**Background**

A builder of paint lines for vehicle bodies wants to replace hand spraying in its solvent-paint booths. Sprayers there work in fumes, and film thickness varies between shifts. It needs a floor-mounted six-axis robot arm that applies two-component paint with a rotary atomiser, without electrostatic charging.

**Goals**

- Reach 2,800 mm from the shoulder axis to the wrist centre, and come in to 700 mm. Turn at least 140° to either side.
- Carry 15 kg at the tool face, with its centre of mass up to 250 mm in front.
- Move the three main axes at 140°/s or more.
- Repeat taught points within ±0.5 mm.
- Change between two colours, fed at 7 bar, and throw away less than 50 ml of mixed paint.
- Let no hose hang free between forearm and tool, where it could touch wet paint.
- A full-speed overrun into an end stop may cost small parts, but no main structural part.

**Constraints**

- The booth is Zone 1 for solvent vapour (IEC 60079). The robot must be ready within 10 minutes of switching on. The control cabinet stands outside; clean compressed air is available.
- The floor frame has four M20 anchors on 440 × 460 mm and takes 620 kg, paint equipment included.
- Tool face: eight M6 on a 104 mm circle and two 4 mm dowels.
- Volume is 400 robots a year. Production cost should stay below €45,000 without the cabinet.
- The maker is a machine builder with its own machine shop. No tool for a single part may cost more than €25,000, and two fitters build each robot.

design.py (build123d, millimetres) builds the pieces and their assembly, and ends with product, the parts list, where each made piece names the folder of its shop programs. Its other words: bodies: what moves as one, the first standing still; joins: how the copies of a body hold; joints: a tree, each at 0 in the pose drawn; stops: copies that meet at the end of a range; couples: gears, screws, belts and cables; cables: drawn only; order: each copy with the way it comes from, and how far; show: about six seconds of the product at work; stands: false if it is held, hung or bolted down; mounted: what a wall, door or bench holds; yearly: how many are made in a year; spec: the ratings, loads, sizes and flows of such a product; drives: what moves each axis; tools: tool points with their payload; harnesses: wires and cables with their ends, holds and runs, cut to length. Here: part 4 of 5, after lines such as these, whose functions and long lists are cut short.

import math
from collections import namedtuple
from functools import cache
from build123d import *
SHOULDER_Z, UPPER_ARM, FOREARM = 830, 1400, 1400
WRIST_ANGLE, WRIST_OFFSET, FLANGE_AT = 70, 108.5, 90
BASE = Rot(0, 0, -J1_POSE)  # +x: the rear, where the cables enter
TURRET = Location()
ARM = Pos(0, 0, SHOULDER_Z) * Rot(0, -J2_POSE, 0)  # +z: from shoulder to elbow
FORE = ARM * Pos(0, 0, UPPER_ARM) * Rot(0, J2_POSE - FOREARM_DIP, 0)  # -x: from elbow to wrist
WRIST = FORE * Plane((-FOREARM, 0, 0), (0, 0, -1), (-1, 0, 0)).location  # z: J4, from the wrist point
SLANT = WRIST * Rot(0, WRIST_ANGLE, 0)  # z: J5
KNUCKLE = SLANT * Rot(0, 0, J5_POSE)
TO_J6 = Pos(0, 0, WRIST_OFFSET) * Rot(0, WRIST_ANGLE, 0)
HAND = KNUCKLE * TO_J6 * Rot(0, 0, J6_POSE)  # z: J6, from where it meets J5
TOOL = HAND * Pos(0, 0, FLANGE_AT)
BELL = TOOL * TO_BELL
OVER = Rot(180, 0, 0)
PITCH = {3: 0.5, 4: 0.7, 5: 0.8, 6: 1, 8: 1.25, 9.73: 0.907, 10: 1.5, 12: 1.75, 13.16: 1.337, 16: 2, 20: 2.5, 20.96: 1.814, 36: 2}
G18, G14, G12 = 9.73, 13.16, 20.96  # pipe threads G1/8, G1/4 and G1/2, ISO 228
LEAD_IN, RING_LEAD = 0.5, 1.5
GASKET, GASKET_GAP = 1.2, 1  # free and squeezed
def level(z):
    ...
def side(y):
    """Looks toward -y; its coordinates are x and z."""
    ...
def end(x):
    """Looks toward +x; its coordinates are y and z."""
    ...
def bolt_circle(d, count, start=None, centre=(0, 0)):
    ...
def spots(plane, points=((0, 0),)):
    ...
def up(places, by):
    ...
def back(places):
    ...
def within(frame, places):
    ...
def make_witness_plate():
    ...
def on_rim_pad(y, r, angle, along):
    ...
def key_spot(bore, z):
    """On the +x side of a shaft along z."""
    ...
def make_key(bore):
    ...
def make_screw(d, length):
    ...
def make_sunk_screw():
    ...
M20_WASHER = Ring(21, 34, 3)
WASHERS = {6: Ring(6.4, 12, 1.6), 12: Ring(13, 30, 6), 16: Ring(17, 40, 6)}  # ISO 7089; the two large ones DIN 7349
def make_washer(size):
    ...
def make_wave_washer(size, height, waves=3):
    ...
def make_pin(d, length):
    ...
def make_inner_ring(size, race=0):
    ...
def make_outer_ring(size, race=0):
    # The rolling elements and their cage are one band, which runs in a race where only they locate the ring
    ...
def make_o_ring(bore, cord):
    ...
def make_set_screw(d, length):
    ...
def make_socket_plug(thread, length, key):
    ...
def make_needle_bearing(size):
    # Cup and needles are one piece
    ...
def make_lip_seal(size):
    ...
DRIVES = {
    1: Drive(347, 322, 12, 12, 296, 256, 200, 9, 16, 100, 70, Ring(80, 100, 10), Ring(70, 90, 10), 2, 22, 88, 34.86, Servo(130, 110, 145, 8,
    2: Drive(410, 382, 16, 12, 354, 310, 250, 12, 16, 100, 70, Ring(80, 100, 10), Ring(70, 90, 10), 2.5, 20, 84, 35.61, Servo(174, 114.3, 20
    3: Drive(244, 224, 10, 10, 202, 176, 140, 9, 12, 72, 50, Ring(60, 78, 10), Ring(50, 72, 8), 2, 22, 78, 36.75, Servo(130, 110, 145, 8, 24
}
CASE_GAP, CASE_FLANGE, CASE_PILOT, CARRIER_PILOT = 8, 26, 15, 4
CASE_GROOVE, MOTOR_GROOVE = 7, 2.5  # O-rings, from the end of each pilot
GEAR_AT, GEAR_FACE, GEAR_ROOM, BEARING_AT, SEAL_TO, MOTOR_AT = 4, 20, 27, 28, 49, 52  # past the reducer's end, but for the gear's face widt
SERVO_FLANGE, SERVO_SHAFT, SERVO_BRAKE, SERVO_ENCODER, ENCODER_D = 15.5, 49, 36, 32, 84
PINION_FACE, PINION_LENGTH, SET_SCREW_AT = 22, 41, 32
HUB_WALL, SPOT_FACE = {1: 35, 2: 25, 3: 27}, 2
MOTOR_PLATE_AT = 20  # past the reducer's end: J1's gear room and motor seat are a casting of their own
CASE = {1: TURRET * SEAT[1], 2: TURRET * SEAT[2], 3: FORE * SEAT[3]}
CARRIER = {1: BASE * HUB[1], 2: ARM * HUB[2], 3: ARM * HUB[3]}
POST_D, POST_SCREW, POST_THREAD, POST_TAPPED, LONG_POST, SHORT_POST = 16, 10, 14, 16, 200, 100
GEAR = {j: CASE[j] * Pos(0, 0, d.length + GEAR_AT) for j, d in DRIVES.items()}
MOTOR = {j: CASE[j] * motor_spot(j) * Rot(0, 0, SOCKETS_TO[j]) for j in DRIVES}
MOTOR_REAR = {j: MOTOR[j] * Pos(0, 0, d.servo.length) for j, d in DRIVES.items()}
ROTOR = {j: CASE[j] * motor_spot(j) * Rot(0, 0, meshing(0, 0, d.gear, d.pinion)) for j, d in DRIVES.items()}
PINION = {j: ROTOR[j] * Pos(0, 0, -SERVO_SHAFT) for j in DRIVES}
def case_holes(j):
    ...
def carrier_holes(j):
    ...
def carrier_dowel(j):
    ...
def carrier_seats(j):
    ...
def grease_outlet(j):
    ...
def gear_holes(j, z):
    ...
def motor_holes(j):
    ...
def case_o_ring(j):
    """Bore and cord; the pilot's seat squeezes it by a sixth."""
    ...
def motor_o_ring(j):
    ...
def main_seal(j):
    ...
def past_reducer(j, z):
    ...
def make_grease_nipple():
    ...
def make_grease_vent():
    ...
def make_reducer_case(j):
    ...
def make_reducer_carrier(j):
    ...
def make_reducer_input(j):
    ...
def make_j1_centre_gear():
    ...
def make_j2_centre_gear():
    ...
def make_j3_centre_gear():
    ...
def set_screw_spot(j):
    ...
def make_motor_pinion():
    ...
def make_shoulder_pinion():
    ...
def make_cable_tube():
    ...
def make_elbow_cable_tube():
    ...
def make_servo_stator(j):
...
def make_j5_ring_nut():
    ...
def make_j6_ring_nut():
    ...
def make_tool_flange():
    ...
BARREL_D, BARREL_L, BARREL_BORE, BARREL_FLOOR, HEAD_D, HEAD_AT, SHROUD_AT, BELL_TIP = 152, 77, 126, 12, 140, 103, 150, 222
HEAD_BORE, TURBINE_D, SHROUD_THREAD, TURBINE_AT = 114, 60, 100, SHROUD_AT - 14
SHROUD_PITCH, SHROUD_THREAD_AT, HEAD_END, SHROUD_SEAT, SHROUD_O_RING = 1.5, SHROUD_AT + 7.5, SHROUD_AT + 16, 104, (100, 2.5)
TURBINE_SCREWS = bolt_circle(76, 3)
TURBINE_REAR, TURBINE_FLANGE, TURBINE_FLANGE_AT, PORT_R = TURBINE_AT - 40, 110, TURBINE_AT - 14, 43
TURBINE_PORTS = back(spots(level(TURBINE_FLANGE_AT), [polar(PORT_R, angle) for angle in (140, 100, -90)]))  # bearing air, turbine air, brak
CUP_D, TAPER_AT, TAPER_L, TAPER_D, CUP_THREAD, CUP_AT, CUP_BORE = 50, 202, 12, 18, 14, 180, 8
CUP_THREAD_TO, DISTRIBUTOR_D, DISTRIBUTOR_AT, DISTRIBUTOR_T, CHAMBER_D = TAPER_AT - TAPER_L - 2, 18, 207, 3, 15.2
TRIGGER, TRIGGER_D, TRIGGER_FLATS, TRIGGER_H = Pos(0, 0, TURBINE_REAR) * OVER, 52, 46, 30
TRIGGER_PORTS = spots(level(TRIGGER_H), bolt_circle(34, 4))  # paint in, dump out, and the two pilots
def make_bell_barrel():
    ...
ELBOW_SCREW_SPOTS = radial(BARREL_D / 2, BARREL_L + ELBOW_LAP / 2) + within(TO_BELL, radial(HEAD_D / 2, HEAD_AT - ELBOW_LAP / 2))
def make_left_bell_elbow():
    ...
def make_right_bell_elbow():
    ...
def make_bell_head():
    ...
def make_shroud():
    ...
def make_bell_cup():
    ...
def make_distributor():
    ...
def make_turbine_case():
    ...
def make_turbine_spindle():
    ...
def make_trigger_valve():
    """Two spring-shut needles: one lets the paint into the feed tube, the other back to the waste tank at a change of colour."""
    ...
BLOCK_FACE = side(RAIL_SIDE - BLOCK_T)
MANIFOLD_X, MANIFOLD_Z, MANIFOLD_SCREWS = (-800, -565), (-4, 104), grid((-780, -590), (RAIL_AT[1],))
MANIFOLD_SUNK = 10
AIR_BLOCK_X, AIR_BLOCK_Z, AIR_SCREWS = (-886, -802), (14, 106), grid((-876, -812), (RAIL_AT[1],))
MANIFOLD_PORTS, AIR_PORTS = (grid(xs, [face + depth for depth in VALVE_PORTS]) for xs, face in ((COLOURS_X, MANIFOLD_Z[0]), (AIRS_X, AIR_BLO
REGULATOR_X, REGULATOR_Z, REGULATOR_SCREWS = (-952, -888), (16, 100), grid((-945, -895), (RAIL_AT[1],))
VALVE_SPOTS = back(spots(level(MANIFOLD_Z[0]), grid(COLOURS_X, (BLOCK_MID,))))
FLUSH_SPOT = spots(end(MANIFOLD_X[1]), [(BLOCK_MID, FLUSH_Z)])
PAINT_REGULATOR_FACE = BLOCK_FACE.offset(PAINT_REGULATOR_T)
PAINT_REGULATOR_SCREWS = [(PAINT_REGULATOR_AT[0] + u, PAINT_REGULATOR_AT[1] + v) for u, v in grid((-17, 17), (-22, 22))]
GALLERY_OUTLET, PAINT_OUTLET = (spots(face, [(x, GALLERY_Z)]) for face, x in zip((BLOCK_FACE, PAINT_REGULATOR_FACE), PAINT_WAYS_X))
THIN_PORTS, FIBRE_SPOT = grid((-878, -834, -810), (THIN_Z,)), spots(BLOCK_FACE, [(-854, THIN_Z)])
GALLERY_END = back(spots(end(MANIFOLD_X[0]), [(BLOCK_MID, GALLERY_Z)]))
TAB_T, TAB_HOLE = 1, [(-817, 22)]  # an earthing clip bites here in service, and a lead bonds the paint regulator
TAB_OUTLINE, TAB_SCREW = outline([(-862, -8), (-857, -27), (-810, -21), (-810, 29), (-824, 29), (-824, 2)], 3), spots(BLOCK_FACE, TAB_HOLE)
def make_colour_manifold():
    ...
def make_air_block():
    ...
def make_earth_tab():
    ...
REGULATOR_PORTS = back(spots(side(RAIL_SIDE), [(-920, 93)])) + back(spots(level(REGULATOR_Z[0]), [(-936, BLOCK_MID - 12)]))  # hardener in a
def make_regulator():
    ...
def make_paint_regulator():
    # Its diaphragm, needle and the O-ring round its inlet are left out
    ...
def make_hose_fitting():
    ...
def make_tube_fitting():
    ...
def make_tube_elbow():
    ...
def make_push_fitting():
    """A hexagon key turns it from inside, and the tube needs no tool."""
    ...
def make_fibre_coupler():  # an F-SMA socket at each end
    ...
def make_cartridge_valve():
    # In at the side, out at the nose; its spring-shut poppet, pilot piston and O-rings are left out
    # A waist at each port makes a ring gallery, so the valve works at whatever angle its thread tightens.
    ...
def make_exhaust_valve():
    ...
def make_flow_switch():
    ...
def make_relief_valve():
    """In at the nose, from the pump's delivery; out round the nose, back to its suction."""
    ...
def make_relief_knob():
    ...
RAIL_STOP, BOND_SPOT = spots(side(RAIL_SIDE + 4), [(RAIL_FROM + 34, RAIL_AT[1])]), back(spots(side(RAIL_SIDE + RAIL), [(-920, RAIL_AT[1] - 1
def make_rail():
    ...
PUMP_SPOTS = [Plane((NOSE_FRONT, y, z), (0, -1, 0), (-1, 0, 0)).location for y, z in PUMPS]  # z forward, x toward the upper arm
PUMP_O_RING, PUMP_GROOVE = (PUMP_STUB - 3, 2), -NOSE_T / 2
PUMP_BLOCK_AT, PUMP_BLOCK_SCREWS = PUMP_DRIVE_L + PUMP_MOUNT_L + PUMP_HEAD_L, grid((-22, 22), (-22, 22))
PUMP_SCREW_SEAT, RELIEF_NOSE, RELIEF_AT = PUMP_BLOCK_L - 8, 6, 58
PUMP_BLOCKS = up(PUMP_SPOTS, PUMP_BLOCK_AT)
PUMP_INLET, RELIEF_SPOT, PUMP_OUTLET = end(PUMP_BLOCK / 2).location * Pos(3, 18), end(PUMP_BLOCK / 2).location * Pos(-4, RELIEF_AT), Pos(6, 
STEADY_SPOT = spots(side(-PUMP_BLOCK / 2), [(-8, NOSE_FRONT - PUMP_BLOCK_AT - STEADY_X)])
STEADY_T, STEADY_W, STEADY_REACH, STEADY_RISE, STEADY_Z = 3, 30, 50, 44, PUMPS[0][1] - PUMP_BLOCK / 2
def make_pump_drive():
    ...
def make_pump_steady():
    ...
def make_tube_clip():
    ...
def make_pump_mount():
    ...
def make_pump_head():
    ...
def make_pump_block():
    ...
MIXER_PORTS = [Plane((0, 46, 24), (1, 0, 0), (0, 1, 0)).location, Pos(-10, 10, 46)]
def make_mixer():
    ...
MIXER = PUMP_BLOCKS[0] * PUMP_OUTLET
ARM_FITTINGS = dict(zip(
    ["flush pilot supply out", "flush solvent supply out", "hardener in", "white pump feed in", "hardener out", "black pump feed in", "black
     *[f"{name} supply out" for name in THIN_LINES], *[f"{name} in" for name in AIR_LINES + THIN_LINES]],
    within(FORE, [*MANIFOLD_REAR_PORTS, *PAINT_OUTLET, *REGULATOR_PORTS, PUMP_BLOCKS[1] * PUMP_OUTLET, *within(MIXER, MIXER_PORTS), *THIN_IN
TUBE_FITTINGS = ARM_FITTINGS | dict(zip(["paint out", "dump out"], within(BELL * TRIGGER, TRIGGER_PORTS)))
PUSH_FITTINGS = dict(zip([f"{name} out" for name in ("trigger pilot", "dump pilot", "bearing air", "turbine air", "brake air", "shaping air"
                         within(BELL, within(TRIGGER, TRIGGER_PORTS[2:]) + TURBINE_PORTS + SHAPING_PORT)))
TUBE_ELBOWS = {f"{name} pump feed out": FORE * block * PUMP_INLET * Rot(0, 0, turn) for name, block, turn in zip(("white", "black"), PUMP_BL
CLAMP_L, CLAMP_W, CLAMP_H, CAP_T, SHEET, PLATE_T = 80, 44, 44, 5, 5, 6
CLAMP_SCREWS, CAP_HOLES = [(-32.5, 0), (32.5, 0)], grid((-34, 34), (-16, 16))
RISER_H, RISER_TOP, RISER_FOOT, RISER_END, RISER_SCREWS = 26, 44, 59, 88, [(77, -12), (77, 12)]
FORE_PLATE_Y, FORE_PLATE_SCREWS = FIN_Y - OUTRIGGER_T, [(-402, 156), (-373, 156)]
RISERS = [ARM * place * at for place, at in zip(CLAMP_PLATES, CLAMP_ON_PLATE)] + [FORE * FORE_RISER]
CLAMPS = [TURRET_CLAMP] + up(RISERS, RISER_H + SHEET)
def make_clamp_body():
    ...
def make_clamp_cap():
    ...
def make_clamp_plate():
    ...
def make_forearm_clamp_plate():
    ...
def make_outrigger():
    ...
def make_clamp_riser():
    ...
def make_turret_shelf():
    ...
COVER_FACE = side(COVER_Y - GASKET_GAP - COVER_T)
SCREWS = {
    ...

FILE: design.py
    "board": ("base", 3, 6, within(BASE * HATCH, up(STANDOFF_SPOTS, STANDOFF + BOARD_T))),
    "connection plate": ("base", 6, 16, within(BASE, spots(PANEL_FACE, PANEL_SCREWS))),
    "transit frame": ("base", 6, 40, within(BASE * FRAME, spots(level(FRAME_T), FRAME_SCREWS))),
    "transit": ("base", 6, 12, within(BASE * FRAME, up(TRANSIT_SCREWS, -4))),
    "bumpers": ("base", 8, 50, within(BASE, up(BUMPER_SPOTS, 38))),
    "turret cover": ("turret", 6, 20, spots(OPENING.offset(GASKET_GAP + DOME_FLANGE), TURRET_DOME_SCREWS)),
    "motor plate": ("turret", 8, 40, spots(Plane(past_reducer(1, MOTOR_PLATE_SUNK - CASE_PILOT)[0]), MOTOR_PLATE_SCREWS)),
    "stop pin": ("turret", 10, 45, STOP_SCREW),
    "J2 stop": ("turret", 8, 30, spots(Plane(J2_STOP).offset(HORN_T - TONGUE_SUNK), J2_STOP_SCREWS)),
    "J3 stop": ("upper arm", 8, 80, within(ARM * J3_STOP, J3_PIN_SCREW)),
    "shelf": ("turret", 6, 16, up(SHELF_SCREWS, SHEET)),
    "arm covers": ("upper arm", 6, 16, within(ARM, spots(COVER_FACE, SHOULDER_SCREWS + ELBOW_SCREWS))),
    "tie mounts": ("upper arm", 6, 16, within(ARM, up(ARM_MOUNTS, 6))),
    "arm earth": ("upper arm", 6, 10, within(ARM, ARM_EARTH)),
    "clamp plates": ("upper arm", 6, 16, within(ARM, up(CLAMP_BOSSES, PLATE_T))),
    "housing cover": ("forearm", 6, 20, within(FORE, back(spots(side(HOUSING_FAR + GASKET_GAP + DOME_FLANGE), HOUSING_DOME_SCREWS)))),
    "outrigger": ("forearm", 6, 20, within(FORE, spots(side(FORE_PLATE_Y), FIN_SCREWS))),
    "forearm clamp plate": ("forearm", 6, 12, within(FORE, spots(side(FORE_PLATE_Y - PLATE_T), FORE_PLATE_SCREWS))),
    "nose": ("forearm", 8, 30, within(FORE, back(spots(end(NOSE_FRONT), NOSE_SCREWS)))),
    "beam rear": ("forearm", 8, 30, within(FORE, spots(end(NOSE_X - NOSE_SUNK), BEAM_SCREWS))),
    "beam front": ("forearm", 8, 80, within(FORE, back(spots(end(WRIST_FLANGE_X - WRIST_SPIGOT + FLANGE_SUNK), BEAM_SCREWS)))),
    "pinion bridge": ("forearm", 8, 40, within(FORE, spots(end(RAIL_FROM), BRIDGE_LEGS))),
    "steady": ("forearm", 5, 10, within(FORE, up(STEADY_SCREWS, STEADY_T))),
    "steady top": ("forearm", 5, 16, within(FORE * PUMP_BLOCKS[0], up(STEADY_SPOT, STEADY_T))),
    "tube clip": ("forearm", 5, 10, within(FORE, up(CLIP_SPOT, 4))),
    "rail stop": ("forearm", 5, 10, within(FORE, RAIL_STOP)),
    "bond": ("forearm", 4, 10, within(FORE, BOND_SPOT)),
    "gear case": ("forearm", 6, 55, within(FORE, spots(end(NOSE_X + GEAR_CASE_T), GEAR_CASE_SCREWS))),
    "gearheads": ("forearm", 4, 16, [p for j in SHAFTS for p in within(GEARMOTOR[j], back(spots(level(4 - GEAR_CASE_FLOOR), GEARHEAD_SCREWS)))]),
    "pumps": ("forearm", 4, 25, within(FORE, spots(end(NOSE_X), PUMP_SCREWS))),
    "rail": ("forearm", 10, 30, within(FORE, spots(end(NOSE_X), [RAIL_AT]) + back(spots(end(WRIST_FLANGE_X - WRIST_SPIGOT + 11), [RAIL_AT])))),
    "blocks": ("forearm", 6, 65, within(FORE, spots(BLOCK_FACE, AIR_SCREWS + REGULATOR_SCREWS))),
    "manifold": ("forearm", 6, 55, within(FORE, spots(BLOCK_FACE.offset(-MANIFOLD_SUNK), MANIFOLD_SCREWS))),
    "paint regulator": ("forearm", 4, 25, within(FORE, spots(PAINT_REGULATOR_FACE, PAINT_REGULATOR_SCREWS))),
    "earth tab": ("forearm", 4, 10, within(FORE, up(TAB_SCREW, TAB_T))),
    "pump blocks": ("forearm", 6, 100, [FORE * block * p for block in PUMP_BLOCKS for p in spots(level(PUMP_SCREW_SEAT), PUMP_BLOCK_SCREWS)]),
    "wrist": ("forearm", 6, 16, within(FORE, spots(end(RAIL_FROM - WRIST_SUNK), WRIST_SCREWS))),
    "J4 ring gear": ("inner knuckle", 5, 20, within(TUBE, spots(level(SPIGOT_END + HUB_FLANGE - HUB_SUNK), HUB_SCREWS))),
    "tool flange": ("flange", 4, 20, within(HAND, spots(level(FLANGE_AT - 6), FLANGE_SCREWS))),
    "barrel": ("flange", 6, 20, within(TOOL, spots(level(BARREL_FLOOR), TOOL_SCREWS[::2]))),
    "turbine": ("flange", 4, 25, within(BELL, back(spots(level(TURBINE_FLANGE_AT), TURBINE_SCREWS)))),
}
CASE_ON, CARRIER_ON = {1: "turret", 2: "turret", 3: "forearm"}, {1: "base", 2: "upper arm", 3: "upper arm"}
CLAMP_ON = ["turret", "upper arm", "upper arm", "forearm"]
for j, d in DRIVES.items():
    SCREWS[f"J{j} carrier"] = (CARRIER_ON[j], d.out_screw, (HUB_WALL[j] + 30) // 5 * 5, within(CARRIER[j], carrier_seats(j)))
    SCREWS[f"J{j} case"] = (CASE_ON[j], d.screw, 45, within(CASE[j], up(case_holes(j), CASE_FLANGE)))
    SCREWS[f"J{j} motor"] = (CASE_ON[j], d.servo.screw, 30, within(MOTOR[j], up(motor_holes(j), SERVO_FLANGE)))
    SCREWS[f"J{j} gear"] = (f"J{j} gear", 6, 25, within(GEAR[j], gear_holes(j, GEAR_FACE - 7)))
for k, clamp in enumerate(CLAMPS):
    SCREWS[f"clamp {k + 1}"] = (CLAMP_ON[k], 6, 16, within(clamp, back(spots(level(-SHEET), CLAMP_SCREWS))))
    SCREWS[f"cap {k + 1}"] = (CLAMP_ON[k], 6, 16, within(clamp, spots(level(CLAMP_H + CAP_T), CLAMP_SCREWS)))
for k, riser in enumerate(RISERS):
    SCREWS[f"riser {k + 1}"] = (CLAMP_ON[k + 1], 6, 12, within(riser, spots(level(SHEET), RISER_SCREWS)))
WITH_WASHER = {group: SCREWS[group][3] for group in ("blocks", "manifold", "pump blocks", "barrel", "connection plate", "shelf", "outrigger", "J1 carrier", "J2 carrier", "J3 carrier")}
for name, places in WITH_WASHER.items():
    SCREWS[name] = (*SCREWS[name][:3], up(places, WASHERS[SCREWS[name][1]].width))


def screws(d, length):
    screw = make_screw(d, length)
    return [place * screw for body, *size, places in SCREWS.values() if size == [d, length] for place in places]


def washers(d):
    return [place for group, places in WITH_WASHER.items() if SCREWS[group][1] == d for place in places] * make_washer(WASHERS[d])


NEEDLE_BEARINGS = within(FORE, spots(end(BRIDGE_AT - FOREARM), SHAFTS.values()) + back(spots(end(NOSE_X + GEAR_CASE_T), SHAFTS.values())))
SHAFT_BEARINGS = [FORE * place for x in (WRIST_FLANGE_X - WRIST_SPIGOT, NOSE_X - SHAFT_BEARING.width) for place in spots(end(x), SHAFTS.values())]
J4_BEARINGS = [TUBE * Pos(0, 0, z) for z in J4_BEARINGS_AT]
J6_BEARINGS = [*[TUBE * Pos(0, 0, z) for z in TUBE_BEARINGS_AT], HAND * Pos(0, 0, J6_BEARING_AT)]
SLIM_BEARINGS = [TUBE * Pos(0, 0, z) for z in INNER_BEARINGS_AT] + [SLANT * Pos(0, 0, z) for z in IDLER_BEARINGS_AT]
SHAFT_ENDS = [*[SHAFT[j] * Pos(0, 0, GEAR_SEATS[j][k]) for k in (0, 1) for j in SHAFTS], *[OUTPUT[j] * Pos(0, 0, OUTPUT_END) for j in SHAFTS]]
POSTS = [*TURRET_POSTS, FORE * HOUSING_POST[0]]
LARGE_DOWELS = up(spots(Plane(past_reducer(1, MOTOR_PLATE_AT)[0]), MOTOR_PLATE_DOWEL) + within(FORE, spots(end(NOSE_X), NOSE_DOWELS)), -9)
SMALL_DOWELS = up(within(FORE, spots(end(NOSE_X), GEAR_CASE_DOWELS) + spots(end(WRIST_FLANGE_X), WRIST_DOWEL)), -7)
WITNESS_PLATES = [BASE * Rot(0, 0, J1_MARK) * Pos(SKIRT_D / 2 + 7, 0, PEDESTAL_TOP), ARM * on_rim_pad(ARM_MID, SHOULDER_PAD_R, J2_MARK, -27), FORE * on_rim_pad(HOUSING_NEAR + 5, ELBOW_PAD_R, J3_MARK, 67)]
SMALL_GEARS = [place * HUB_WAY[4 + k % 3] for k, place in enumerate(SHAFT_ENDS)]
CASE_O_RINGS = {j: CASE[j] * Pos(0, 0, d.length - CASE_GROOVE) for j, d in DRIVES.items()}
GREASE_INLETS, GREASE_OUTLETS = [J1_INLET, J2_INLET, FORE * J3_INLET], [CARRIER[j] * grease_outlet(j) for j in DRIVES]
SLIM_SHIMS = [SLIM_BEARINGS[0] * Pos(0, 0, -SHIM), *up(SLIM_BEARINGS[1::2], SLIM_BEARING.width)]
SQUEEZED = Pos(0, 0, (GASKET_GAP - GASKET) / 2)

if __name__ == "__main__":
    assembly = Compound(children=[
        BASE * make_pedestal(),  # Pedestal-1
        *within(BASE, spots(level(FOOT_H), ANCHORS)) * make_washer(M20_WASHER),  # Anchor washer
        *within(BASE, spots(level(FOOT_H + M20_WASHER.width), ANCHORS)) * make_anchor_bolt(),  # Anchor bolt
        *within(BASE, BUMPER_SPOTS) * make_bumper(),  # Bumper
        BASE * HATCH * make_floor_plate(),  # Floor plate-1
        BASE * HATCH * Pos(0, 0, HATCH_T) * SQUEEZED * make_floor_gasket(),  # Floor gasket-1
        *within(BASE * HATCH, STANDOFF_SPOTS) * make_standoff(),  # Standoff
        BASE * HATCH * Pos(*BOARD_AT, HATCH_T + STANDOFF) * make_junction_board(),  # Junction board-1
        BASE * HATCH * BATTERY_SPOT * make_battery(),  # Encoder battery-1
        BASE * HATCH * SWITCH_SPOT * make_pressure_switch(),  # Pressure switch-1
        BASE * HATCH * PURGE_RELIEF_SPOT[0] * make_purge_relief_valve(),  # Purge relief valve-1
        BASE * PANEL.location * SQUEEZED * make_panel_gasket(),  # Panel gasket-1
        BASE * PANEL.offset(GASKET_GAP).location * make_connection_plate(),  # Connection plate-1
        BASE * FRAME * Pos(0, 0, -GASKET_GAP) * SQUEEZED * make_transit_gasket(),  # Transit gasket-1
        BASE * FRAME * make_transit_frame(),  # Transit frame-1
        BASE * FRAME * make_cable_transit(),  # Cable transit-1
        BASE * PLUG_SPOT[0] * make_purge_plug(),  # Purge plug-1
        BASE * INLET_SPOT[0] * make_purge_inlet(),  # Purge inlet-1
        BASE * INLET_SPOT[0] * make_purge_elbow(),  # Purge elbow-1
        TURRET * make_turret(),  # Turret-1
        OPENING.location * SQUEEZED * make_turret_gasket(),  # Turret gasket-1
        OPENING.offset(GASKET_GAP).location * make_turret_cover(),  # Turret cover-1
        STOP * make_stop_pin(),  # Stop pin-1
        J2_STOP * make_j2_stop_block(),  # J2 stop block-1
        *back(within(J2_STOP, J2_BUFFER_TIPS)) * make_washer(J2_BUFFER),  # J2 stop buffer
        ARM * J3_STOP * make_j3_stop_pin(),  # J3 stop pin-1
        ARM * J3_STOP * make_washer(J3_BUFFER),  # J3 stop buffer-1
        TURRET * make_motor_plate(),  # Motor plate-1
        *WITNESS_PLATES * make_witness_plate(),  # Witness plate
        BASE * PEDESTAL_POST[0] * make_short_tie_post(),  # Short tie post-1
        *POSTS * make_tie_post(),  # Tie post
        *within(ARM, ARM_MOUNTS) * make_tie_mount(),  # Tie mount
        CASE[1] * make_reducer_case(1),  # J1 reducer case-1
        CARRIER[1] * make_reducer_carrier(1),  # J1 reducer carrier-1
        GEAR[1] * make_reducer_input(1),  # J1 reducer input-1
        CASE[1] * Pos(0, 0, CASE_GAP) * make_lip_seal(main_seal(1)),  # J1 main seal-1
        GEAR[1] * make_j1_centre_gear(),  # J1 centre gear-1
        GEAR[1] * Pos(0, 0, BEARING_AT - GEAR_AT) * make_outer_ring(DRIVES[1].bearing),  # J1 gear bearing outer-1
        GEAR[1] * Pos(0, 0, BEARING_AT - GEAR_AT) * make_inner_ring(DRIVES[1].bearing),  # J1 gear bearing inner-1
        GEAR[1] * Pos(0, 0, SEAL_TO - GEAR_AT) * OVER * make_lip_seal(DRIVES[1].seal),  # J1 tube seal-1
        MOTOR[1] * make_servo_stator(1),  # J1 motor stator-1
        ROTOR[1] * make_servo_rotor(1),  # J1 motor rotor-1
        MOTOR_REAR[1] * make_servo_brake(1),  # J1 motor brake-1
        MOTOR_REAR[1] * make_servo_encoder(),  # J1 motor encoder-1
        CASE[2] * make_reducer_case(2),  # J2 reducer case-1
        CARRIER[2] * make_reducer_carrier(2),  # J2 reducer carrier-1
        GEAR[2] * make_reducer_input(2),  # J2 reducer input-1
        CASE[2] * Pos(0, 0, CASE_GAP) * make_lip_seal(main_seal(2)),  # J2 main seal-1
        GEAR[2] * make_j2_centre_gear(),  # J2 centre gear-1
        GEAR[2] * Pos(0, 0, BEARING_AT - GEAR_AT) * make_outer_ring(DRIVES[2].bearing),  # J2 gear bearing outer-1
        GEAR[2] * Pos(0, 0, BEARING_AT - GEAR_AT) * make_inner_ring(DRIVES[2].bearing),  # J2 gear bearing inner-1
        GEAR[2] * Pos(0, 0, SEAL_TO - GEAR_AT) * OVER * make_lip_seal(DRIVES[2].seal),  # J2 tube seal-1
        MOTOR[2] * make_servo_stator(2),  # J2 motor stator-1
        ROTOR[2] * make_servo_rotor(2),  # J2 motor rotor-1
        MOTOR_REAR[2] * make_servo_brake(2),  # J2 motor brake-1
        MOTOR_REAR[2] * make_servo_encoder(),  # J2 motor encoder-1
        CASE[3] * make_reducer_case(3),  # J3 reducer case-1
        CARRIER[3] * make_reducer_carrier(3),  # J3 reducer carrier-1
        GEAR[3] * make_reducer_input(3),  # J3 reducer input-1
        CASE[3] * Pos(0, 0, CASE_GAP) * make_lip_seal(main_seal(3)),  # J3 main seal-1
        GEAR[3] * make_j3_centre_gear(),  # J3 centre gear-1
        GEAR[3] * Pos(0, 0, BEARING_AT - GEAR_AT) * make_outer_ring(DRIVES[3].bearing),  # J3 gear bearing outer-1
        GEAR[3] * Pos(0, 0, BEARING_AT - GEAR_AT) * make_inner_ring(DRIVES[3].bearing),  # J3 gear bearing inner-1
        GEAR[3] * Pos(0, 0, SEAL_TO - GEAR_AT) * OVER * make_lip_seal(DRIVES[3].seal),  # J3 tube seal-1
        MOTOR[3] * make_servo_stator(3),  # J3 motor stator-1
        ROTOR[3] * make_servo_rotor(3),  # J3 motor rotor-1
        MOTOR_REAR[3] * make_servo_brake(3),  # J3 motor brake-1
        MOTOR_REAR[3] * make_servo_encoder(),  # J3 motor encoder-1
        *[CARRIER[1], CARRIER[2]] * make_cable_tube(),  # Cable tube
        CARRIER[3] * make_elbow_cable_tube(),  # Elbow cable tube-1
        *[PINION[1], PINION[3]] * make_motor_pinion(),  # Motor pinion
        PINION[2] * make_shoulder_pinion(),  # Shoulder pinion-1
        *[PINION[j] * key_spot(d.servo.shaft, PINION_LENGTH / 2) for j, d in DRIVES.items()] * make_key(24),  # Motor key
        *[PINION[j] * set_screw_spot(j) * Pos(0, 0, -1) for j in DRIVES] * make_set_screw(6, 6),  # Set screw
        CASE_O_RINGS[1] * make_o_ring(*case_o_ring(1)),  # J1 case O-ring-1

        CASE_O_RINGS[2] * make_o_ring(*case_o_ring(2)),  # J2 case O-ring-1
        CASE_O_RINGS[3] * make_o_ring(*case_o_ring(3)),  # J3 case O-ring-1
        MOTOR[1] * Pos(0, 0, -MOTOR_GROOVE) * make_o_ring(*motor_o_ring(1)),  # J1 motor O-ring-1
        MOTOR[2] * Pos(0, 0, -MOTOR_GROOVE) * make_o_ring(*motor_o_ring(2)),  # J2 motor O-ring-1
        MOTOR[3] * Pos(0, 0, -MOTOR_GROOVE) * make_o_ring(*motor_o_ring(3)),  # J3 motor O-ring-1
        *[CARRIER[j] * carrier_dowel(j)[0] * Pos(0, 0, -10) for j in DRIVES] * make_pin(10, 20),  # Carrier dowel
        *GREASE_INLETS * make_grease_nipple(),  # Grease nipple
        *GREASE_OUTLETS * make_grease_vent(),  # Grease vent
        *LARGE_DOWELS * make_pin(8, 20),  # Large dowel
        *SMALL_DOWELS * make_pin(6, 16),  # Small dowel
        ARM * make_upper_arm(),  # Upper arm-1
        ARM * side(COVER_Y).location * SQUEEZED * make_shoulder_gasket(),  # Shoulder gasket-1
        ARM * side(COVER_Y).location * SQUEEZED * make_elbow_gasket(),  # Elbow gasket-1
        ARM * side(COVER_Y - GASKET_GAP).location * make_shoulder_cover(),  # Shoulder cover-1
        ARM * side(COVER_Y - GASKET_GAP).location * make_elbow_cover(),  # Elbow cover-1
        FORE * make_elbow_housing(),  # Elbow housing-1
        FORE * side(HOUSING_FAR + GASKET_GAP).location * SQUEEZED * make_housing_gasket(),  # Housing gasket-1
        FORE * side(HOUSING_FAR + GASKET_GAP).location * OVER * make_housing_cover(),  # Housing cover-1
        FORE * make_nose_plate(),  # Nose plate-1
        FORE * make_beam(),  # Beam-1
        FORE * make_wrist_flange(),  # Wrist flange-1
        FORE * make_rail(),  # Rail-1
        FORE * end(RAIL_FROM).location * make_guide_collar(),  # Guide collar-1
        FORE * end(GUIDE_END).location * make_hose_guide(),  # Hose guide-1
        FORE * end(RAIL_FROM).location * COLLAR_SCREW[0] * make_set_screw(5, 10),  # Guide screw-1
        *within(FORE, BEAM_PLUGS) * make_set_screw(5, 5),  # Beam plug
        FORE * EXHAUST_SPOT[0] * make_exhaust_valve(),  # Exhaust valve-1
        FORE * FLOW_SWITCH * make_flow_switch(),  # Flow switch-1
        FORE * make_pinion_bridge(),  # Pinion bridge-1
        *NEEDLE_BEARINGS * make_needle_bearing(NEEDLE_BEARING),  # Needle bearing
        FORE * make_gear_case(),  # Gear case-1
        GEARMOTOR[4] * make_gearhead_case(),  # J4 gearhead case-1
        OUTPUT[4] * make_gearhead_output(),  # J4 gearhead output-1
        GEARMOTOR[4] * make_wrist_motor_stator(),  # J4 motor stator-1
        GEARMOTOR[4] * make_wrist_motor_rotor(),  # J4 motor rotor-1
        GEARMOTOR[4] * make_wrist_motor_brake(),  # J4 motor brake-1
        GEARMOTOR[4] * make_wrist_motor_encoder(),  # J4 motor encoder-1
        SHAFT[4] * make_j4_shaft(),  # J4 shaft-1
        TUBE * make_j4_ring_gear(),  # J4 ring gear-1
        GEARMOTOR[5] * make_gearhead_case(),  # J5 gearhead case-1
        OUTPUT[5] * make_gearhead_output(),  # J5 gearhead output-1
        GEARMOTOR[5] * make_wrist_motor_stator(),  # J5 motor stator-1
        GEARMOTOR[5] * make_wrist_motor_rotor(),  # J5 motor rotor-1
        GEARMOTOR[5] * make_wrist_motor_brake(),  # J5 motor brake-1
        GEARMOTOR[5] * make_wrist_motor_encoder(),  # J5 motor encoder-1
        SHAFT[5] * make_j5_shaft(),  # J5 shaft-1
        TUBE * make_j5_ring_gear(),  # J5 ring gear-1
        GEARMOTOR[6] * make_gearhead_case(),  # J6 gearhead case-1
        OUTPUT[6] * make_gearhead_output(),  # J6 gearhead output-1
        GEARMOTOR[6] * make_wrist_motor_stator(),  # J6 motor stator-1
        GEARMOTOR[6] * make_wrist_motor_rotor(),  # J6 motor rotor-1
        GEARMOTOR[6] * make_wrist_motor_brake(),  # J6 motor brake-1
        GEARMOTOR[6] * make_wrist_motor_encoder(),  # J6 motor encoder-1
        SHAFT[6] * make_j6_shaft(),  # J6 shaft-1
        TUBE * make_j6_ring_gear(),  # J6 ring gear-1
        *list(SHAFT.values()) * make_torque_tube(),  # Torque tube
        *list(SHAFT.values()) * make_shaft_journal(),  # Shaft journal
        *up(SHAFT_BEARINGS[3:], -WAVE_GAP) * make_wave_washer(WAVE_WASHER, WAVE_GAP + 0.2),  # Wave washer
        *SMALL_GEARS[:3] * make_wrist_pinion(),  # Wrist pinion
        *SMALL_GEARS[3:] * make_transfer_gear(),  # Transfer gear
        *[place * SMALL_SET_SCREW * Pos(0, 0, -0.5) for place in SMALL_GEARS] * make_set_screw(4, 4),  # Small set screw
        SHAFT_ENDS[0] * Pos(0, 0, SMALL_LENGTH) * make_shaft_spacer(SHAFT_SPACERS[4]),  # J4 shaft spacer-1
        SHAFT_ENDS[1] * Pos(0, 0, SMALL_LENGTH) * make_shaft_spacer(SHAFT_SPACERS[5]),  # J5 shaft spacer-1
        *[*up(SHAFT_ENDS[3:6], -REAR_SPACER), SHAFT_ENDS[2] * Pos(0, 0, SMALL_LENGTH)] * make_shaft_spacer(REAR_SPACER),  # Shaft spacer
        *[place * key_spot(SHAFT_D, SMALL_LENGTH / 2) for place in SHAFT_ENDS] * make_key(SHAFT_D),  # Shaft key
        *SHAFT_BEARINGS * make_outer_ring(SHAFT_BEARING, BALL_RACE),  # Shaft bearing outer
        *SHAFT_BEARINGS * make_inner_ring(SHAFT_BEARING, BALL_RACE),  # Shaft bearing inner
        TUBE * make_wrist_housing(),  # Wrist housing-1
        TUBE * GREASE_SPOT[0] * make_set_screw(6, 8),  # Grease plug-1
        *J4_BEARINGS * make_outer_ring(J4_BEARING),  # J4 bearing outer
        *J4_BEARINGS * make_inner_ring(J4_BEARING),  # J4 bearing inner
        TUBE * Pos(0, 0, WRIST_FRONT + 1) * make_lip_seal(J4_SEAL),  # J4 seal-1
        WRIST * make_inner_knuckle(),  # Inner knuckle-1
        TUBE * make_seal_sleeve(),  # Seal sleeve-1
        TUBE * make_j5_tube(),  # J5 tube-1
        TUBE * make_j6_tube(),  # J6 tube-1
        TUBE * make_j6_spacer(),  # J6 spacer-1
        *J6_BEARINGS * make_outer_ring(J6_BEARING),  # Wrist bearing outer
        *J6_BEARINGS * make_inner_ring(J6_BEARING),  # Wrist bearing inner
        *SLIM_BEARINGS * make_outer_ring(SLIM_BEARING),  # Slim bearing outer
        *SLIM_BEARINGS * make_inner_ring(SLIM_BEARING),  # Slim bearing inner
        SLANT * Pos(0, 0, J5_BEARING_AT) * make_outer_ring(J5_BEARING),  # J5 bearing outer-1
        SLANT * Pos(0, 0, J5_BEARING_AT) * make_inner_ring(J5_BEARING),  # J5 bearing inner-1
        SLANT * Pos(0, 0, J5_FACE) * make_j5_ring_nut(),  # J5 ring nut-1
        SLANT * Pos(0, 0, J5_FACE + 4) * OVER * make_lip_seal(J5_SEAL),  # J5 seal-1
        KNUCKLE * make_j5_crown(),  # J5 crown-1
        *within(KNUCKLE, up(CROWN_PINS, -CROWN_PIN_L / 2)) * make_crown_pin(CROWN_PIN_L),  # Crown pin
        KNUCKLE * make_crown_nut(),  # Crown nut-1
        KNUCKLE * make_outer_knuckle(),  # Outer knuckle-1
        SLANT * IDLER_TURN * make_idler(),  # Idler-1
        SLANT * IDLER_CROWN_AT * make_idler_crown(),  # Idler crown-1
        TUBE * Pos(0, 0, SPIGOT_END - SHIM) * make_j4_shim(),  # J4 shim-1
        *[*up(J6_BEARINGS[::2], -SHIM), J6_BEARINGS[1] * Pos(0, 0, J6_BEARING.width)] * make_bevel_shim(),  # Bevel shim
        *SLIM_SHIMS * make_slim_shim(),  # Slim shim
        *LINERS * make_wrist_liner(),  # Wrist liner
        LINERS[0] * LINER_PINS[0] * OVER * make_pin(LINER_PIN_D, LINER_PIN_L[0]),  # Long liner pin-1
        LINERS[1] * LINER_PINS[1] * OVER * make_pin(LINER_PIN_D, LINER_PIN_L[1]),  # Short liner pin-1
        *[liner * place for liner in LINERS for place in up(LINER_ENDS, LINER_GROOVE)] * make_o_ring(*LINER_O_RING),  # Liner O-ring
        TUBE * Pos(0, 0, GUIDE_SEAL.width - WRIST_REAR - WRIST_SPIGOT) * OVER * make_lip_seal(GUIDE_SEAL),  # Guide seal-1
        HAND * make_output_bevel(),  # Output bevel-1
        HAND * Pos(0, 0, J6_FACE) * make_j6_ring_nut(),  # J6 ring nut-1
        HAND * Pos(0, 0, J6_FACE + 4) * OVER * make_lip_seal(J6_SEAL),  # J6 seal-1
        HAND * make_tool_flange(),  # Tool flange-1
        TOOL * Pos(*TOOL_DOWELS[0], -8) * make_pin(4, 16),  # Tool dowel-1
        TOOL * make_bell_barrel(),  # Bell barrel-1
        TOOL * make_left_bell_elbow(),  # Left bell elbow-1
        TOOL * make_right_bell_elbow(),  # Right bell elbow-1
        *within(TOOL, ELBOW_SCREW_SPOTS) * make_sunk_screw(),  # Sunk screw
        BELL * make_bell_head(),  # Bell head-1
        BELL * make_turbine_case(),  # Turbine case-1
        BELL * make_turbine_spindle(),  # Turbine spindle-1
        BELL * make_shroud(),  # Shroud-1
        BELL * make_bell_cup(),  # Bell cup-1
        BELL * Pos(0, 0, DISTRIBUTOR_AT) * make_distributor(),  # Distributor-1
        BELL * Pos(0, 0, SHROUD_AT + 2) * make_o_ring(*SHROUD_O_RING),  # Shroud O-ring-1
        BELL * TRIGGER * make_trigger_valve(),  # Trigger valve-1
        FORE * make_colour_manifold(),  # Colour manifold-1
        FORE * GALLERY_END[0] * make_socket_plug(G14, 8, 7),  # Gallery plug-1
        FORE * make_air_block(),  # Air block-1
        FORE * make_regulator(),  # Regulator-1
        FORE * make_paint_regulator(),  # Paint regulator-1
        FORE * BLOCK_FACE.location * make_earth_tab(),  # Earth tab-1
        FORE * FIBRE_SPOT[0] * make_fibre_coupler(),  # Fibre coupler-1
        *within(FORE, VALVE_SPOTS + FLUSH_SPOT) * make_cartridge_valve(),  # Cartridge valve
        *within(FORE, spots(BLOCK_FACE, AIR_PORTS + MANIFOLD_PORTS)) * make_hose_fitting(),  # Hose fitting
        *list(TUBE_FITTINGS.values()) * make_tube_fitting(),  # Tube fitting
        *list(TUBE_ELBOWS.values()) * make_tube_elbow(),  # Tube elbow
        *list(PUSH_FITTINGS.values()) * make_push_fitting(),  # Push fitting
        *within(FORE, PUMP_SPOTS) * make_pump_drive(),  # Pump drive
        *within(FORE, up(PUMP_SPOTS, PUMP_GROOVE)) * make_o_ring(*PUMP_O_RING),  # Pump O-ring
        *within(FORE, PUMP_SPOTS) * make_pump_mount(),  # Pump mount
        *within(FORE, PUMP_SPOTS) * make_pump_head(),  # Pump head
        FORE * PUMP_BLOCKS[0] * make_pump_block(),  # White pump block-1
        FORE * PUMP_BLOCKS[1] * make_pump_block(),  # Black pump block-1
        *[FORE * block * RELIEF_SPOT for block in PUMP_BLOCKS] * make_relief_valve(),  # Relief valve
        *[FORE * block * RELIEF_SPOT for block in PUMP_BLOCKS] * make_relief_knob(),  # Relief valve cap
        FORE * MIXER * make_mixer(),  # Mixer-1
        FORE * make_pump_steady(),  # Pump steady-1
        FORE * CLIP_SPOT[0] * make_tube_clip(),  # Tube clip-1
        TURRET * make_turret_shelf(),  # Turret shelf-1
        *within(ARM, CLAMP_PLATES) * make_clamp_plate(),  # Clamp plate
        FORE * side(FIN_Y).location * make_outrigger(),  # Outrigger-1
        FORE * side(FORE_PLATE_Y).location * make_forearm_clamp_plate(),  # Forearm clamp plate-1
        *RISERS * make_clamp_riser(),  # Clamp riser
        *CLAMPS * make_clamp_body(),  # Clamp body
        *CLAMPS * (Pos(0, 0, CLAMP_H) * make_clamp_cap()),  # Clamp cap
        *washers(6),  # Washer
        *washers(12),  # Heavy washer M12
        *washers(16),  # Heavy washer M16
        *screws(3, 6),  # Screw M3x6
        *screws(4, 10),  # Screw M4x10
        *screws(4, 16),  # Screw M4x16
        *screws(4, 20),  # Screw M4x20
        *screws(4, 25),  # Screw M4x25
        *screws(5, 10),  # Screw M5x10
        *screws(5, 16),  # Screw M5x16
        *screws(5, 20),  # Screw M5x20
        *screws(6, 10),  # Screw M6x10
        *screws(6, 12),  # Screw M6x12
        *screws(6, 16),  # Screw M6x16
        *screws(6, 20),  # Screw M6x20
        *screws(6, 25),  # Screw M6x25
        *screws(6, 40),  # Screw M6x40
        *screws(6, 55),  # Screw M6x55
        *screws(6, 65),  # Screw M6x65
        *screws(6, 100),  # Screw M6x100
        *screws(8, 30),  # Screw M8x30
        *screws(8, 40),  # Screw M8x40
        *screws(8, 50),  # Screw M8x50
        *screws(8, 80),  # Screw M8x80
        *screws(10, 30),  # Screw M10x30
        *screws(10, 45),  # Screw M10x45
        *screws(12, 45),  # Screw M12x45
        *screws(12, 55),  # Screw M12x55
        *screws(16, 55),  # Screw M16x55
        *screws(16, 65),  # Screw M16x65
    ])


# ---------------------------------------------------------------- bill of materials
def point(frame, *at):
    return [round(v, 3) for v in (frame * Pos(*at) if at else frame).position]


def way(frame, x=0, y=0, z=1):
    return [round(v, 6) for v in ((frame * Pos(x, y, z)).position - frame.position).normalized()]


def copies(name, count, first=1):
    return [f"{name}-{k}" for k in range(first, first + count)]


def ones(*names):
    return [f"{name}-1" for name in names]


def screw_names(group):
    body, d, length, places = SCREWS[group]
    earlier = list(SCREWS.values())[:list(SCREWS).index(group)]
    return copies(f"Screw M{d}x{length}", len(places), 1 + sum(len(g[3]) for g in earlier if g[1:3] == (d, length)))


def washer_names(group):
    d = SCREWS[group][1]
    owners = [name for name, places in WITH_WASHER.items() if SCREWS[name][1] == d for place in places]
    return [f"Washer-{k}" if d == 6 else f"Heavy washer M{d}-{k}" for k, owner in enumerate(owners, 1) if owner == group]


def thread(male, d, z0, z1, pitch=None, frame=Location()):
    return {"male": male, "d": d, "pitch": pitch or PITCH[d], "from": point(frame, 0, 0, z0), "to": point(frame, 0, 0, z1)}


def ports(places, d, depth):
    return [thread(False, d, 0, -depth, frame=p) for p in places]


def bought(name, material, finish, grams, threads=()):
    return {"bought": name, "material": material, "finish": finish, "grams": grams, **({"threads": list(threads)} if threads else {})}


# The foundry delivers the A356 castings solution-treated and aged (T6).
SILVER, GREY, ALU, CAST_ALU, SHEET_ALU = "#c9c9c0 paint", "#83867f paint", "aluminium 6061-T6", "aluminium A356", "aluminium 5052-H32"
GEAR_STEEL, ACETAL = "case-hardening steel 16MnCr5", "acetal (POM)"
MADE = [
    ("ductile iron", GREY, ["Pedestal"]),
    ("ductile iron", "nickel", ["Outer knuckle"]),
    (CAST_ALU, "#9a9b94 paint", ["Turret", "Turret cover"]),
    (CAST_ALU, SILVER, ["Upper arm", "Elbow housing", "Housing cover", "Wrist flange", "Inner knuckle"]),
    (CAST_ALU, "aluminium", ["Motor plate"]),
    ("aluminium 7075-T6", "aluminium", ["Pinion bridge"]),
    (SHEET_ALU, SILVER, ["Shoulder cover", "Elbow cover"]),
    (SHEET_ALU, "aluminium", ["Clamp plate", "Forearm clamp plate", "Clamp cap"]),
    ("mild steel S235", "#45463f paint", ["Outrigger"]),
    (ALU, SILVER, ["Nose plate", "Wrist housing"]),
    (ALU, "aluminium", ["Transit frame", "Gear case", "Guide collar", "Clamp body", "Shroud", "Bell cup", "Distributor", "Tie post", "Short tie post", "Air block"]),
    ("aluminium 6063-T6", SILVER, ["Beam"]),
    ("aluminium 6063-T6", "aluminium", ["Rail", "J2 stop block"]),
    ("stainless steel 304", "stainless steel", ["Connection plate", "Pump steady", "Earth tab"]),
    ("spring steel", "ground steel", ["J4 shim", "Bevel shim", "Slim shim"]),
    ("stainless steel 420", "ground steel", ["Seal sleeve"]),
    ("brass C260", "brass", ["Witness plate"]),
    ("stainless steel 303", "stainless steel", ["J5 ring nut", "J6 ring nut", "Tool flange"]),
    ("mild steel S235", "zinc steel", ["Floor plate", "Clamp riser", "Turret shelf", "Stop pin", "J3 stop pin"]),
    ("steel C45", "blackened steel", ["Cable tube", "Elbow cable tube"]),
    ("steel C45", "steel", ["Torque tube", "J6 spacer"]),
    ("alloy steel 42CrMo4", "blackened steel", ["Crown nut"]),
    (GEAR_STEEL, "ground steel", ["J1 centre gear", "J2 centre gear", "J3 centre gear", "Motor pinion", "Shoulder pinion", "Wrist pinion", "Transfer gear", "J4 ring gear",
                                  "J5 tube", "J6 tube", "J5 crown", "Idler", "Idler crown", "Output bevel", "J4 shaft", "J5 shaft", "J6 shaft", "Shaft journal"]),
    ("alloy steel 42CrMo4", "ground steel", ["J5 ring gear", "J6 ring gear"]),
    ("rubber FKM", "black rubber", ["Floor gasket", "Panel gasket", "Transit gasket", "Turret gasket", "Shoulder gasket", "Elbow gasket", "Housing gasket"]),
    (ACETAL, "black plastic", ["Bell barrel", "Left bell elbow", "Right bell elbow", "Bell head", "Colour manifold", "Black pump block"]),
    (ACETAL, "white plastic", ["White pump block"]),
    (ACETAL, "grey plastic", ["Hose guide"]),
    ("PA12", "white plastic", ["Wrist liner"]),
    ("FR4", "green", ["Junction board"]),
]
pieces = {name: {"folder": name.lower().replace(" ", "_"), "material": material, "finish": finish} for material, finish, names in MADE for name in names}
pieces["White pump block"]["folder"] = pieces["Black pump block"]["folder"] = "pump_block"
for name, planned in {
    "Tie post": [thread(True, POST_SCREW, -3, -POST_THREAD)], "Short tie post": [thread(True, POST_SCREW, -3, -POST_THREAD)],
    **{name: ports(places, POST_SCREW, POST_TAPPED) for name, places in (("Pedestal", PEDESTAL_POST), ("Motor plate", TURRET_POSTS[:1]), ("Turret", TURRET_POSTS[1:]), ("Elbow housing", HOUSING_POST))},
    "J5 ring nut": [thread(True, J5_THREAD, -2.5, -7, 1)], "Inner knuckle": [thread(False, J5_THREAD, J5_FACE, J5_FACE - 8.5, 1, TO_J5)],
    "J6 ring nut": [thread(True, J6_THREAD, -2.5, -7, 1)], "Crown nut": [thread(True, CROWN_THREAD, CROWN_NUT_THREAD[0] + LEAD_IN, CROWN_NUT_THREAD[1] - LEAD_IN, 1)],
    "Outer knuckle": [thread(False, J6_THREAD, J6_FACE, J6_FACE - 8.5, 1, TO_J6), thread(False, CROWN_THREAD, CROWN_NUT_THREAD[0], IDLER_BEARINGS_AT[1], 1)],
    "Bell head": [thread(True, SHROUD_THREAD, SHROUD_THREAD_AT, HEAD_END, SHROUD_PITCH)], "Shroud": [thread(False, SHROUD_THREAD, SHROUD_THREAD_AT, HEAD_END + 1.5, SHROUD_PITCH)],
    "Bell cup": [thread(True, CUP_THREAD, CUP_AT, CUP_THREAD_TO, 1)],
}.items():
    pieces[name]["threads"] = planned
pieces |= {f"Screw M{d}x{length}": {"bought": f"ISO4762 M{d}x{length}", "finish": "zinc steel" if d <= 8 else "blackened steel"} for body, d, length, places in SCREWS.values()}
SUPERVISED = "intrinsically safe, with NAMUR resistors at its contact (1k in series, 10k across)"
PURGE_UNIT = "swivel elbow G1/4, 12 mm tube"
LINER_PIN_NAMES = ("Long liner pin", "Short liner pin")
PUMP_UNIT, TURBINE_UNIT, RELIEF_UNIT = "metering gear pump 3 cc with 48 V 100 W servo drive", "air-bearing turbine motor for a 50 mm bell, 60000 rpm, with brake jet and optical speed pickup", "paint relief valve G1/4, opens 3 bar over the suction"
pieces |= {
    "Anchor bolt": bought("floor anchor screw M20 with socket head", "steel", "blackened steel", 250, [thread(True, 20, -18, -FOOT_H - M20_WASHER.width)]),
    "Anchor washer": bought("plain washer 21 x 34 x 3", "steel", "zinc steel", 17),
    "Bumper": bought("polyurethane stop block 52 x 30 x 46", "polyurethane", "black plastic", 65),

    **{f"J{j} stop buffer": bought("polyurethane tube buffer {} x {} x {}, 95 Shore A".format(*size), "polyurethane", "black plastic", grams) for j, size, grams in ((2, J2_BUFFER, 15), (3, J3_BUFFER, 28))},
    "Tie mount": bought("stand-off cable tie mount 36 high, for M6", "PA6", "black plastic", 9),
    "Standoff": bought("hexagon standoff M3 x 10, male and female", "brass", "brass", 2, [thread(True, 3, 0, -HATCH_T), thread(False, 3, STANDOFF, STANDOFF - 7)]),
    "Encoder battery": bought("encoder battery pack, primary lithium 3.6 V 2.6 Ah, with fuse", "plastic", "black plastic", 60),
    "Pressure switch": bought(f"differential pressure switch 50 Pa, {SUPERVISED}", "plastic", "grey plastic", 110),
    "Cable transit": bought("potted cable transit 124 x 64 with inner sockets, 500 V 25 A", "plastic", "#35609c plastic", 420),
    "Purge plug": bought("square-head screw plug M36 x 2 with sealing ring", "stainless steel", "stainless steel", 1200, [thread(True, 36, 0, -18)]),
    "Purge inlet": bought(PURGE_UNIT, "brass", "brass", 120, [thread(True, G14, 0, -10)]), "Purge elbow": bought(PURGE_UNIT, "plastic", "white plastic", 20),
    "Motor key": bought("parallel key DIN 6885 A 8 x 7 x 32", "steel", "steel", 13),
    "Shaft key": bought("parallel key DIN 6885 A 5 x 5 x 20", "steel", "steel", 4),
    "Washer": {"bought": "ISO7089 M6"},
    **{f"Heavy washer M{d}": bought("hardened washer DIN 7349 {} x {} x {}".format(*WASHERS[d]), "steel", "blackened steel", grams) for d, grams in ((12, 27), (16, 48))},
    "Large dowel": {"bought": "ISO2338 8x20"}, "Small dowel": {"bought": "ISO2338 6x16"},
    "Needle bearing": bought("drawn cup needle bearing BK1512 with closed end, {} x {} x {}".format(*NEEDLE_BEARING), "bearing steel", "ground steel", 13),
    "Grease nipple": bought("grease nipple DIN 71412 A R1/4", "steel", "zinc steel", 15, [thread(True, G14, 0, -7)]),
    "Grease vent": bought("grease outlet plug R1/4 with relief vent, opens at 0.2 bar", "brass", "brass", 20, [thread(True, G14, 0, -7)]),
    "Wave washer": bought("wave washer {} x {} x {}, 3 high when free, 50 N at 2".format(*WAVE_WASHER), "spring steel", "oiled spring steel", 0.6) | {"flexible": True},
    "Tube clip": bought("twin clip for 6 mm tubes, for M5", "PA6", "white plastic", 3),
    "Crown pin": bought(f"slotted spring pin ISO 8752 3 x {CROWN_PIN_L}, heavy duty, 6.32 kN", "spring steel", "oiled spring steel", 0.33) | {"flexible": True},
    "Grease plug": {"bought": "ISO4026 M6x8"},
    "Small set screw": {"bought": "ISO4026 M4x4"}, "Guide screw": {"bought": "ISO4026 M5x10"}, "Beam plug": {"bought": "ISO4026 M5x5", "finish": "blackened steel"},
    **{name: {"bought": f"ISO2338 {LINER_PIN_D}x{length}"} for name, length in zip(LINER_PIN_NAMES, LINER_PIN_L)},
    **{name: bought(f"steel spacer ring 15 x 19 x {length}", "steel", "steel", round(0.8 * length))
       for name, length in (("J4 shaft spacer", SHAFT_SPACERS[4]), ("J5 shaft spacer", SHAFT_SPACERS[5]), ("Shaft spacer", REAR_SPACER))},
    "Exhaust valve": bought("purge exhaust check valve G1/2 with spark arrester, opens at 5 mbar", "stainless steel", "stainless steel", 110, [thread(True, G12, 0, -8)]),
    "Flow switch": bought(f"air flow switch G1/2, closes at 150 l/min, {SUPERVISED}", "plastic", "#35609c plastic", 60, [thread(True, G12, 0, -7.5)]),
    "Purge relief valve": bought("enclosure relief valve G1/4 with spark arrester, opens at 50 mbar", "stainless steel", "stainless steel", 60, [thread(True, G14, 0, -HATCH_T)]),
    "Set screw": {"bought": "ISO4026 M6x6"}, "Sunk screw": {"bought": "ISO10642 M4x12", "finish": "blackened steel"}, "Carrier dowel": {"bought": "ISO2338 10x20"}, "Tool dowel": {"bought": "ISO2338 4x16"},
    "Turbine case": bought(TURBINE_UNIT, "aluminium", "aluminium", 790, ports([TRIGGER, *TURBINE_PORTS], G18, 8)),
    "Turbine spindle": bought(TURBINE_UNIT, "stainless steel", "stainless steel", 310, [thread(False, CUP_THREAD, CUP_THREAD_TO + 1, CUP_AT - 2, 1)]),
    "Trigger valve": bought("air-piloted trigger and dump valve block G1/8, 10 bar", "stainless steel", "stainless steel", 390, [thread(True, G18, 0, -6), *ports(TRIGGER_PORTS, G18, 8)]),
    **{name: {"bought": "ORING {}x{}".format(*size)} for name, size in (("Shroud O-ring", SHROUD_O_RING), ("Pump O-ring", PUMP_O_RING), ("Liner O-ring", LINER_O_RING))},
    "Regulator": bought("paint pressure regulator G1/8, 16 bar", "stainless steel", "stainless steel", 1300, ports(REGULATOR_PORTS, G18, 8)),
    "Paint regulator": bought("paint pressure regulator for manifold mounting, G1/8 outlet, 16 bar", "stainless steel", "stainless steel", 450, ports(PAINT_OUTLET, G18, 8)),
    "Fibre coupler": bought("fibre feed-through G1/8, F-SMA at both ends", "brass", "nickel", 25, [thread(True, G18, 0, -6)]),
    "Tube elbow": bought("swivel compression elbow G1/8, 6 mm tube", "stainless steel", "stainless steel", 30, [thread(True, G18, 0, -6)]),
    "Push fitting": bought("push-in air fitting G1/8, 6 mm tube, round body with hexagon socket", "brass", "nickel", 11, [thread(True, G18, 0, -6)]),
    "Cartridge valve": bought("air-piloted colour valve G1/4, 10 bar", "stainless steel", "stainless steel", 45, [thread(True, G14, 0, -8)]),
    "Gallery plug": bought("socket pipe plug G1/4", "stainless steel", "stainless steel", 6, [thread(True, G14, 0, -8)]),
    "Hose fitting": bought("compression fitting G1/4, 10 mm tube", "stainless steel", "stainless steel", 40, [thread(True, G14, 0, -7)]),
    "Tube fitting": bought("compression fitting G1/8, 6 mm tube", "stainless steel", "stainless steel", 16, [thread(True, G18, 0, -6)]),
    "Pump drive": bought(PUMP_UNIT, "aluminium", "#c4bd98 paint", 750, ports(back(spots(level(0), bolt_circle(PUMP_CIRCLE, 3, 90))), 4, 11)),
    "Pump mount": bought(PUMP_UNIT, "aluminium", "black paint", 300),
    "Pump head": bought(PUMP_UNIT, "stainless steel", "stainless steel", 1200, ports(spots(level(PUMP_BLOCK_AT), PUMP_BLOCK_SCREWS), 6, 14)),
    "Relief valve": bought(RELIEF_UNIT, "stainless steel", "blackened steel", 140, [thread(True, G14, 0, -8)]),
    "Relief valve cap": bought(RELIEF_UNIT, "plastic", "yellow plastic", 8),
    "Mixer": bought("two-component paint mixer G1/8 with inlet check valves, 16 bar, acetal body", "acetal", "white plastic", 150, [thread(True, G18, 0, -6), *ports(MIXER_PORTS, G18, 8)]),
}


def bearing(name, size, kind, inner=0.5):
    """inner: that ring's share of the mass, which is less where its race is drawn."""
    grams = 0.0048 * (size.outer ** 2 - size.bore ** 2) * size.width
    return {f"{name} {ring}": bought("{} bearing {} x {} x {}".format(kind, *size), "bearing steel", "ground steel", round(share * grams)) for ring, share in (("outer", 1 - inner), ("inner", inner))}


def lip_seal(name, size):
    return {name: bought("rotary shaft seal {} x {} x {}, FKM".format(*size), "rubber", "black rubber", round(0.0012 * (size.outer ** 2 - size.bore ** 2) * size.width))}


pieces |= bearing("Shaft bearing", SHAFT_BEARING, "sealed 6902 ball", 0.3) | bearing("J4 bearing", J4_BEARING, "angular thin section") | bearing("J5 bearing", J5_BEARING, "four-point thin section")
pieces |= bearing("Wrist bearing", J6_BEARING, "four-point thin section") | bearing("Slim bearing", SLIM_BEARING, "slim crossed roller")
pieces |= lip_seal("J4 seal", J4_SEAL) | lip_seal("J5 seal", J5_SEAL) | lip_seal("J6 seal", J6_SEAL) | lip_seal("Guide seal", GUIDE_SEAL)
# reducer: N m, kg; motor: kW, N m at stall, kg. The motors are wound for 1.5 N m/A, or 91 V at 1000 rpm, so 400 V takes them to the 3500 to 4000 rpm of 160 degrees a second.
RATINGS = {1: (1960, 55, 2.7, 12, 14), 2: (3136, 76, 4.5, 25, 26), 3: (980, 19.5, 2, 8, 10.5)}
for j, d in DRIVES.items():
    torque, kg, kw, motor_torque, motor_kg = RATINGS[j]
    reducer, servo = f"hollow cycloidal reducer {d.ratio} to 1, {torque} N m, with main bearings", f"AC servo motor 400 V {kw} kW 4000 rpm, {motor_torque} N m at stall, with 24 V brake and absolute encoder"
    pieces |= {
        f"J{j} reducer case": bought(reducer, "steel", "blackened steel", round(kg * 350)),
        f"J{j} reducer carrier": bought(reducer, "steel", "ground steel", round(kg * 620), ports(carrier_holes(j), d.out_screw, 28)),
        f"J{j} reducer input": bought(reducer, "steel", "ground steel", round(kg * 30), ports(gear_holes(j, 0), 6, 14)),
        f"J{j} motor stator": bought(servo, "steel", "black paint", round(motor_kg * 570)),
        f"J{j} motor rotor": bought(servo, "steel", "steel", round(motor_kg * 270)),
        f"J{j} motor brake": bought(servo, "steel", "blackened steel", round(motor_kg * 140)),
        f"J{j} motor encoder": bought(servo, "plastic", "red plastic", 250),
        f"J{j} case O-ring": {"bought": "ORING {}x{}".format(*case_o_ring(j))},
        f"J{j} motor O-ring": {"bought": "ORING {}x{}".format(*motor_o_ring(j))},
    } | bearing(f"J{j} gear bearing", d.bearing, "radial thin section") | lip_seal(f"J{j} tube seal", d.seal) | lip_seal(f"J{j} main seal", main_seal(j))
for j, ratio in GEARHEAD_RATIO.items():
    unit = f"AC servo motor 400 V 0.6 kW 1.9 N m with planetary gearbox {ratio} to 1, 24 V brake and absolute encoder"
    pieces |= {
        f"J{j} gearhead case": bought(unit, "steel", "steel", 600, ports(back(spots(level(0), GEARHEAD_SCREWS)), 4, 10)),
        f"J{j} gearhead output": bought(unit, "steel", "ground steel", 400),
        f"J{j} motor stator": bought(unit, "steel", "black paint", 1150),
        f"J{j} motor rotor": bought(unit, "steel", "steel", 480),
        f"J{j} motor brake": bought(unit, "steel", "blackened steel", 400),
        f"J{j} motor encoder": bought(unit, "plastic", "red plastic", 80),
    }

# ---------------------------------------------------------------- bodies, joins and joints
PINIONS = {1: "Motor pinion-1", 2: "Shoulder pinion-1", 3: "Motor pinion-2"}
TUBES = {1: "Cable tube-1", 2: "Cable tube-2", 3: "Elbow cable tube-1"}
FRONT_SPACERS = {4: "J4 shaft spacer-1", 5: "J5 shaft spacer-1", 6: "Shaft spacer-4"}
CASTING_OF = {"base": "Pedestal-1", "turret": "Turret-1", "upper arm": "Upper arm-1", "forearm": "Elbow housing-1"}
bodies = {
    "base": ones("Pedestal"),
    "turret": ones("Turret", "Turret gasket", "Turret cover", "Stop pin", "J2 stop block", "Motor plate", "Turret shelf", "Clamp body", "Clamp cap") + copies("Tie post", 2) + copies("J2 stop buffer", 2),
    "upper arm": ones("Upper arm", "Shoulder gasket", "Elbow gasket", "Shoulder cover", "Elbow cover", "J3 stop pin", "J3 stop buffer") + copies("Tie mount", 2) + copies("Clamp plate", 2)
    + copies("Clamp riser", 2) + copies("Clamp body", 2, 2) + copies("Clamp cap", 2, 2),
    "forearm": ones("Elbow housing", "Housing gasket", "Housing cover", "Nose plate", "Beam", "Wrist flange", "Rail", "Guide collar", "Hose guide", "Gear case", "Wrist housing", "Colour manifold",
                    "Gallery plug", "Air block", "Regulator", "White pump block", "Black pump block", "Mixer", "Outrigger", "Forearm clamp plate", "Guide screw", "Exhaust valve",
                    "Flow switch", "Pinion bridge", "Pump steady", "Tube clip", "Paint regulator", "Earth tab", "Fibre coupler", "Grease plug")
    + copies("Wave washer", 3) + copies("Shaft bearing outer", 3, 4) + copies("Tube elbow", 2)
    + copies("Beam plug", 3) + ["Tie post-3", "Clamp riser-3", "Clamp body-4", "Clamp cap-4"] + copies("Cartridge valve", 5) + copies("Hose fitting", 12) + copies("Tube fitting", len(ARM_FITTINGS))
    + [c for name in ("Pump drive", "Pump O-ring", "Pump mount", "Pump head", "Relief valve", "Relief valve cap") for c in copies(name, 2)],
    "inner knuckle": ones("Inner knuckle", "Seal sleeve", "J4 ring gear", "J4 shim", "J5 ring nut", "Wrist liner") + copies("Liner O-ring", 2),
    "outer knuckle": ones("Outer knuckle", "J5 crown", "Crown nut", "J6 ring nut") + ["Wrist liner-2"] + copies("Liner O-ring", 2, 3),
    "flange": ones("Output bevel", "Tool flange", "Bell barrel", "Left bell elbow", "Right bell elbow", "Bell head", "Turbine case", "Trigger valve", "Shroud", "Shroud O-ring")
    + ["Bevel shim-2"] + copies("Sunk screw", 8) + copies("Tube fitting", 2, len(ARM_FITTINGS) + 1) + copies("Push fitting", len(PUSH_FITTINGS)),
    "bell": ones("Turbine spindle", "Bell cup"),
    "J5 tube": ones("J5 tube", "Bevel shim") + ["Bevel shim-3"], "J6 tube": ones("J6 tube", "J6 spacer") + copies("Slim shim", 2), "idler": ["Idler-1", "Slim shim-3"],
}
joins = [["Hose guide-1", "Guide collar-1", "press"], ["Seal sleeve-1", "Inner knuckle-1", "glue"], ["Purge elbow-1", "Purge inlet-1", "press"]]
for copy, link in zip(copies("Witness plate", 3), ("base", "upper arm", "forearm")):
    bodies[link].append(copy)
    joins.append([copy, CASTING_OF[link], "glue"])
joins += [[plug, "Beam-1", "glue"] for plug in copies("Beam plug", 3)]  # set flush in threadlocker, which seals them and keeps them off the J4 tube
joins += [[buffer, "J2 stop block-1", "glue"] for buffer in copies("J2 stop buffer", 2)]  # at the foot only, so that they give over their length
joins += [[f"Relief valve cap-{k}", f"Relief valve-{k}", "press"] for k in (1, 2)]
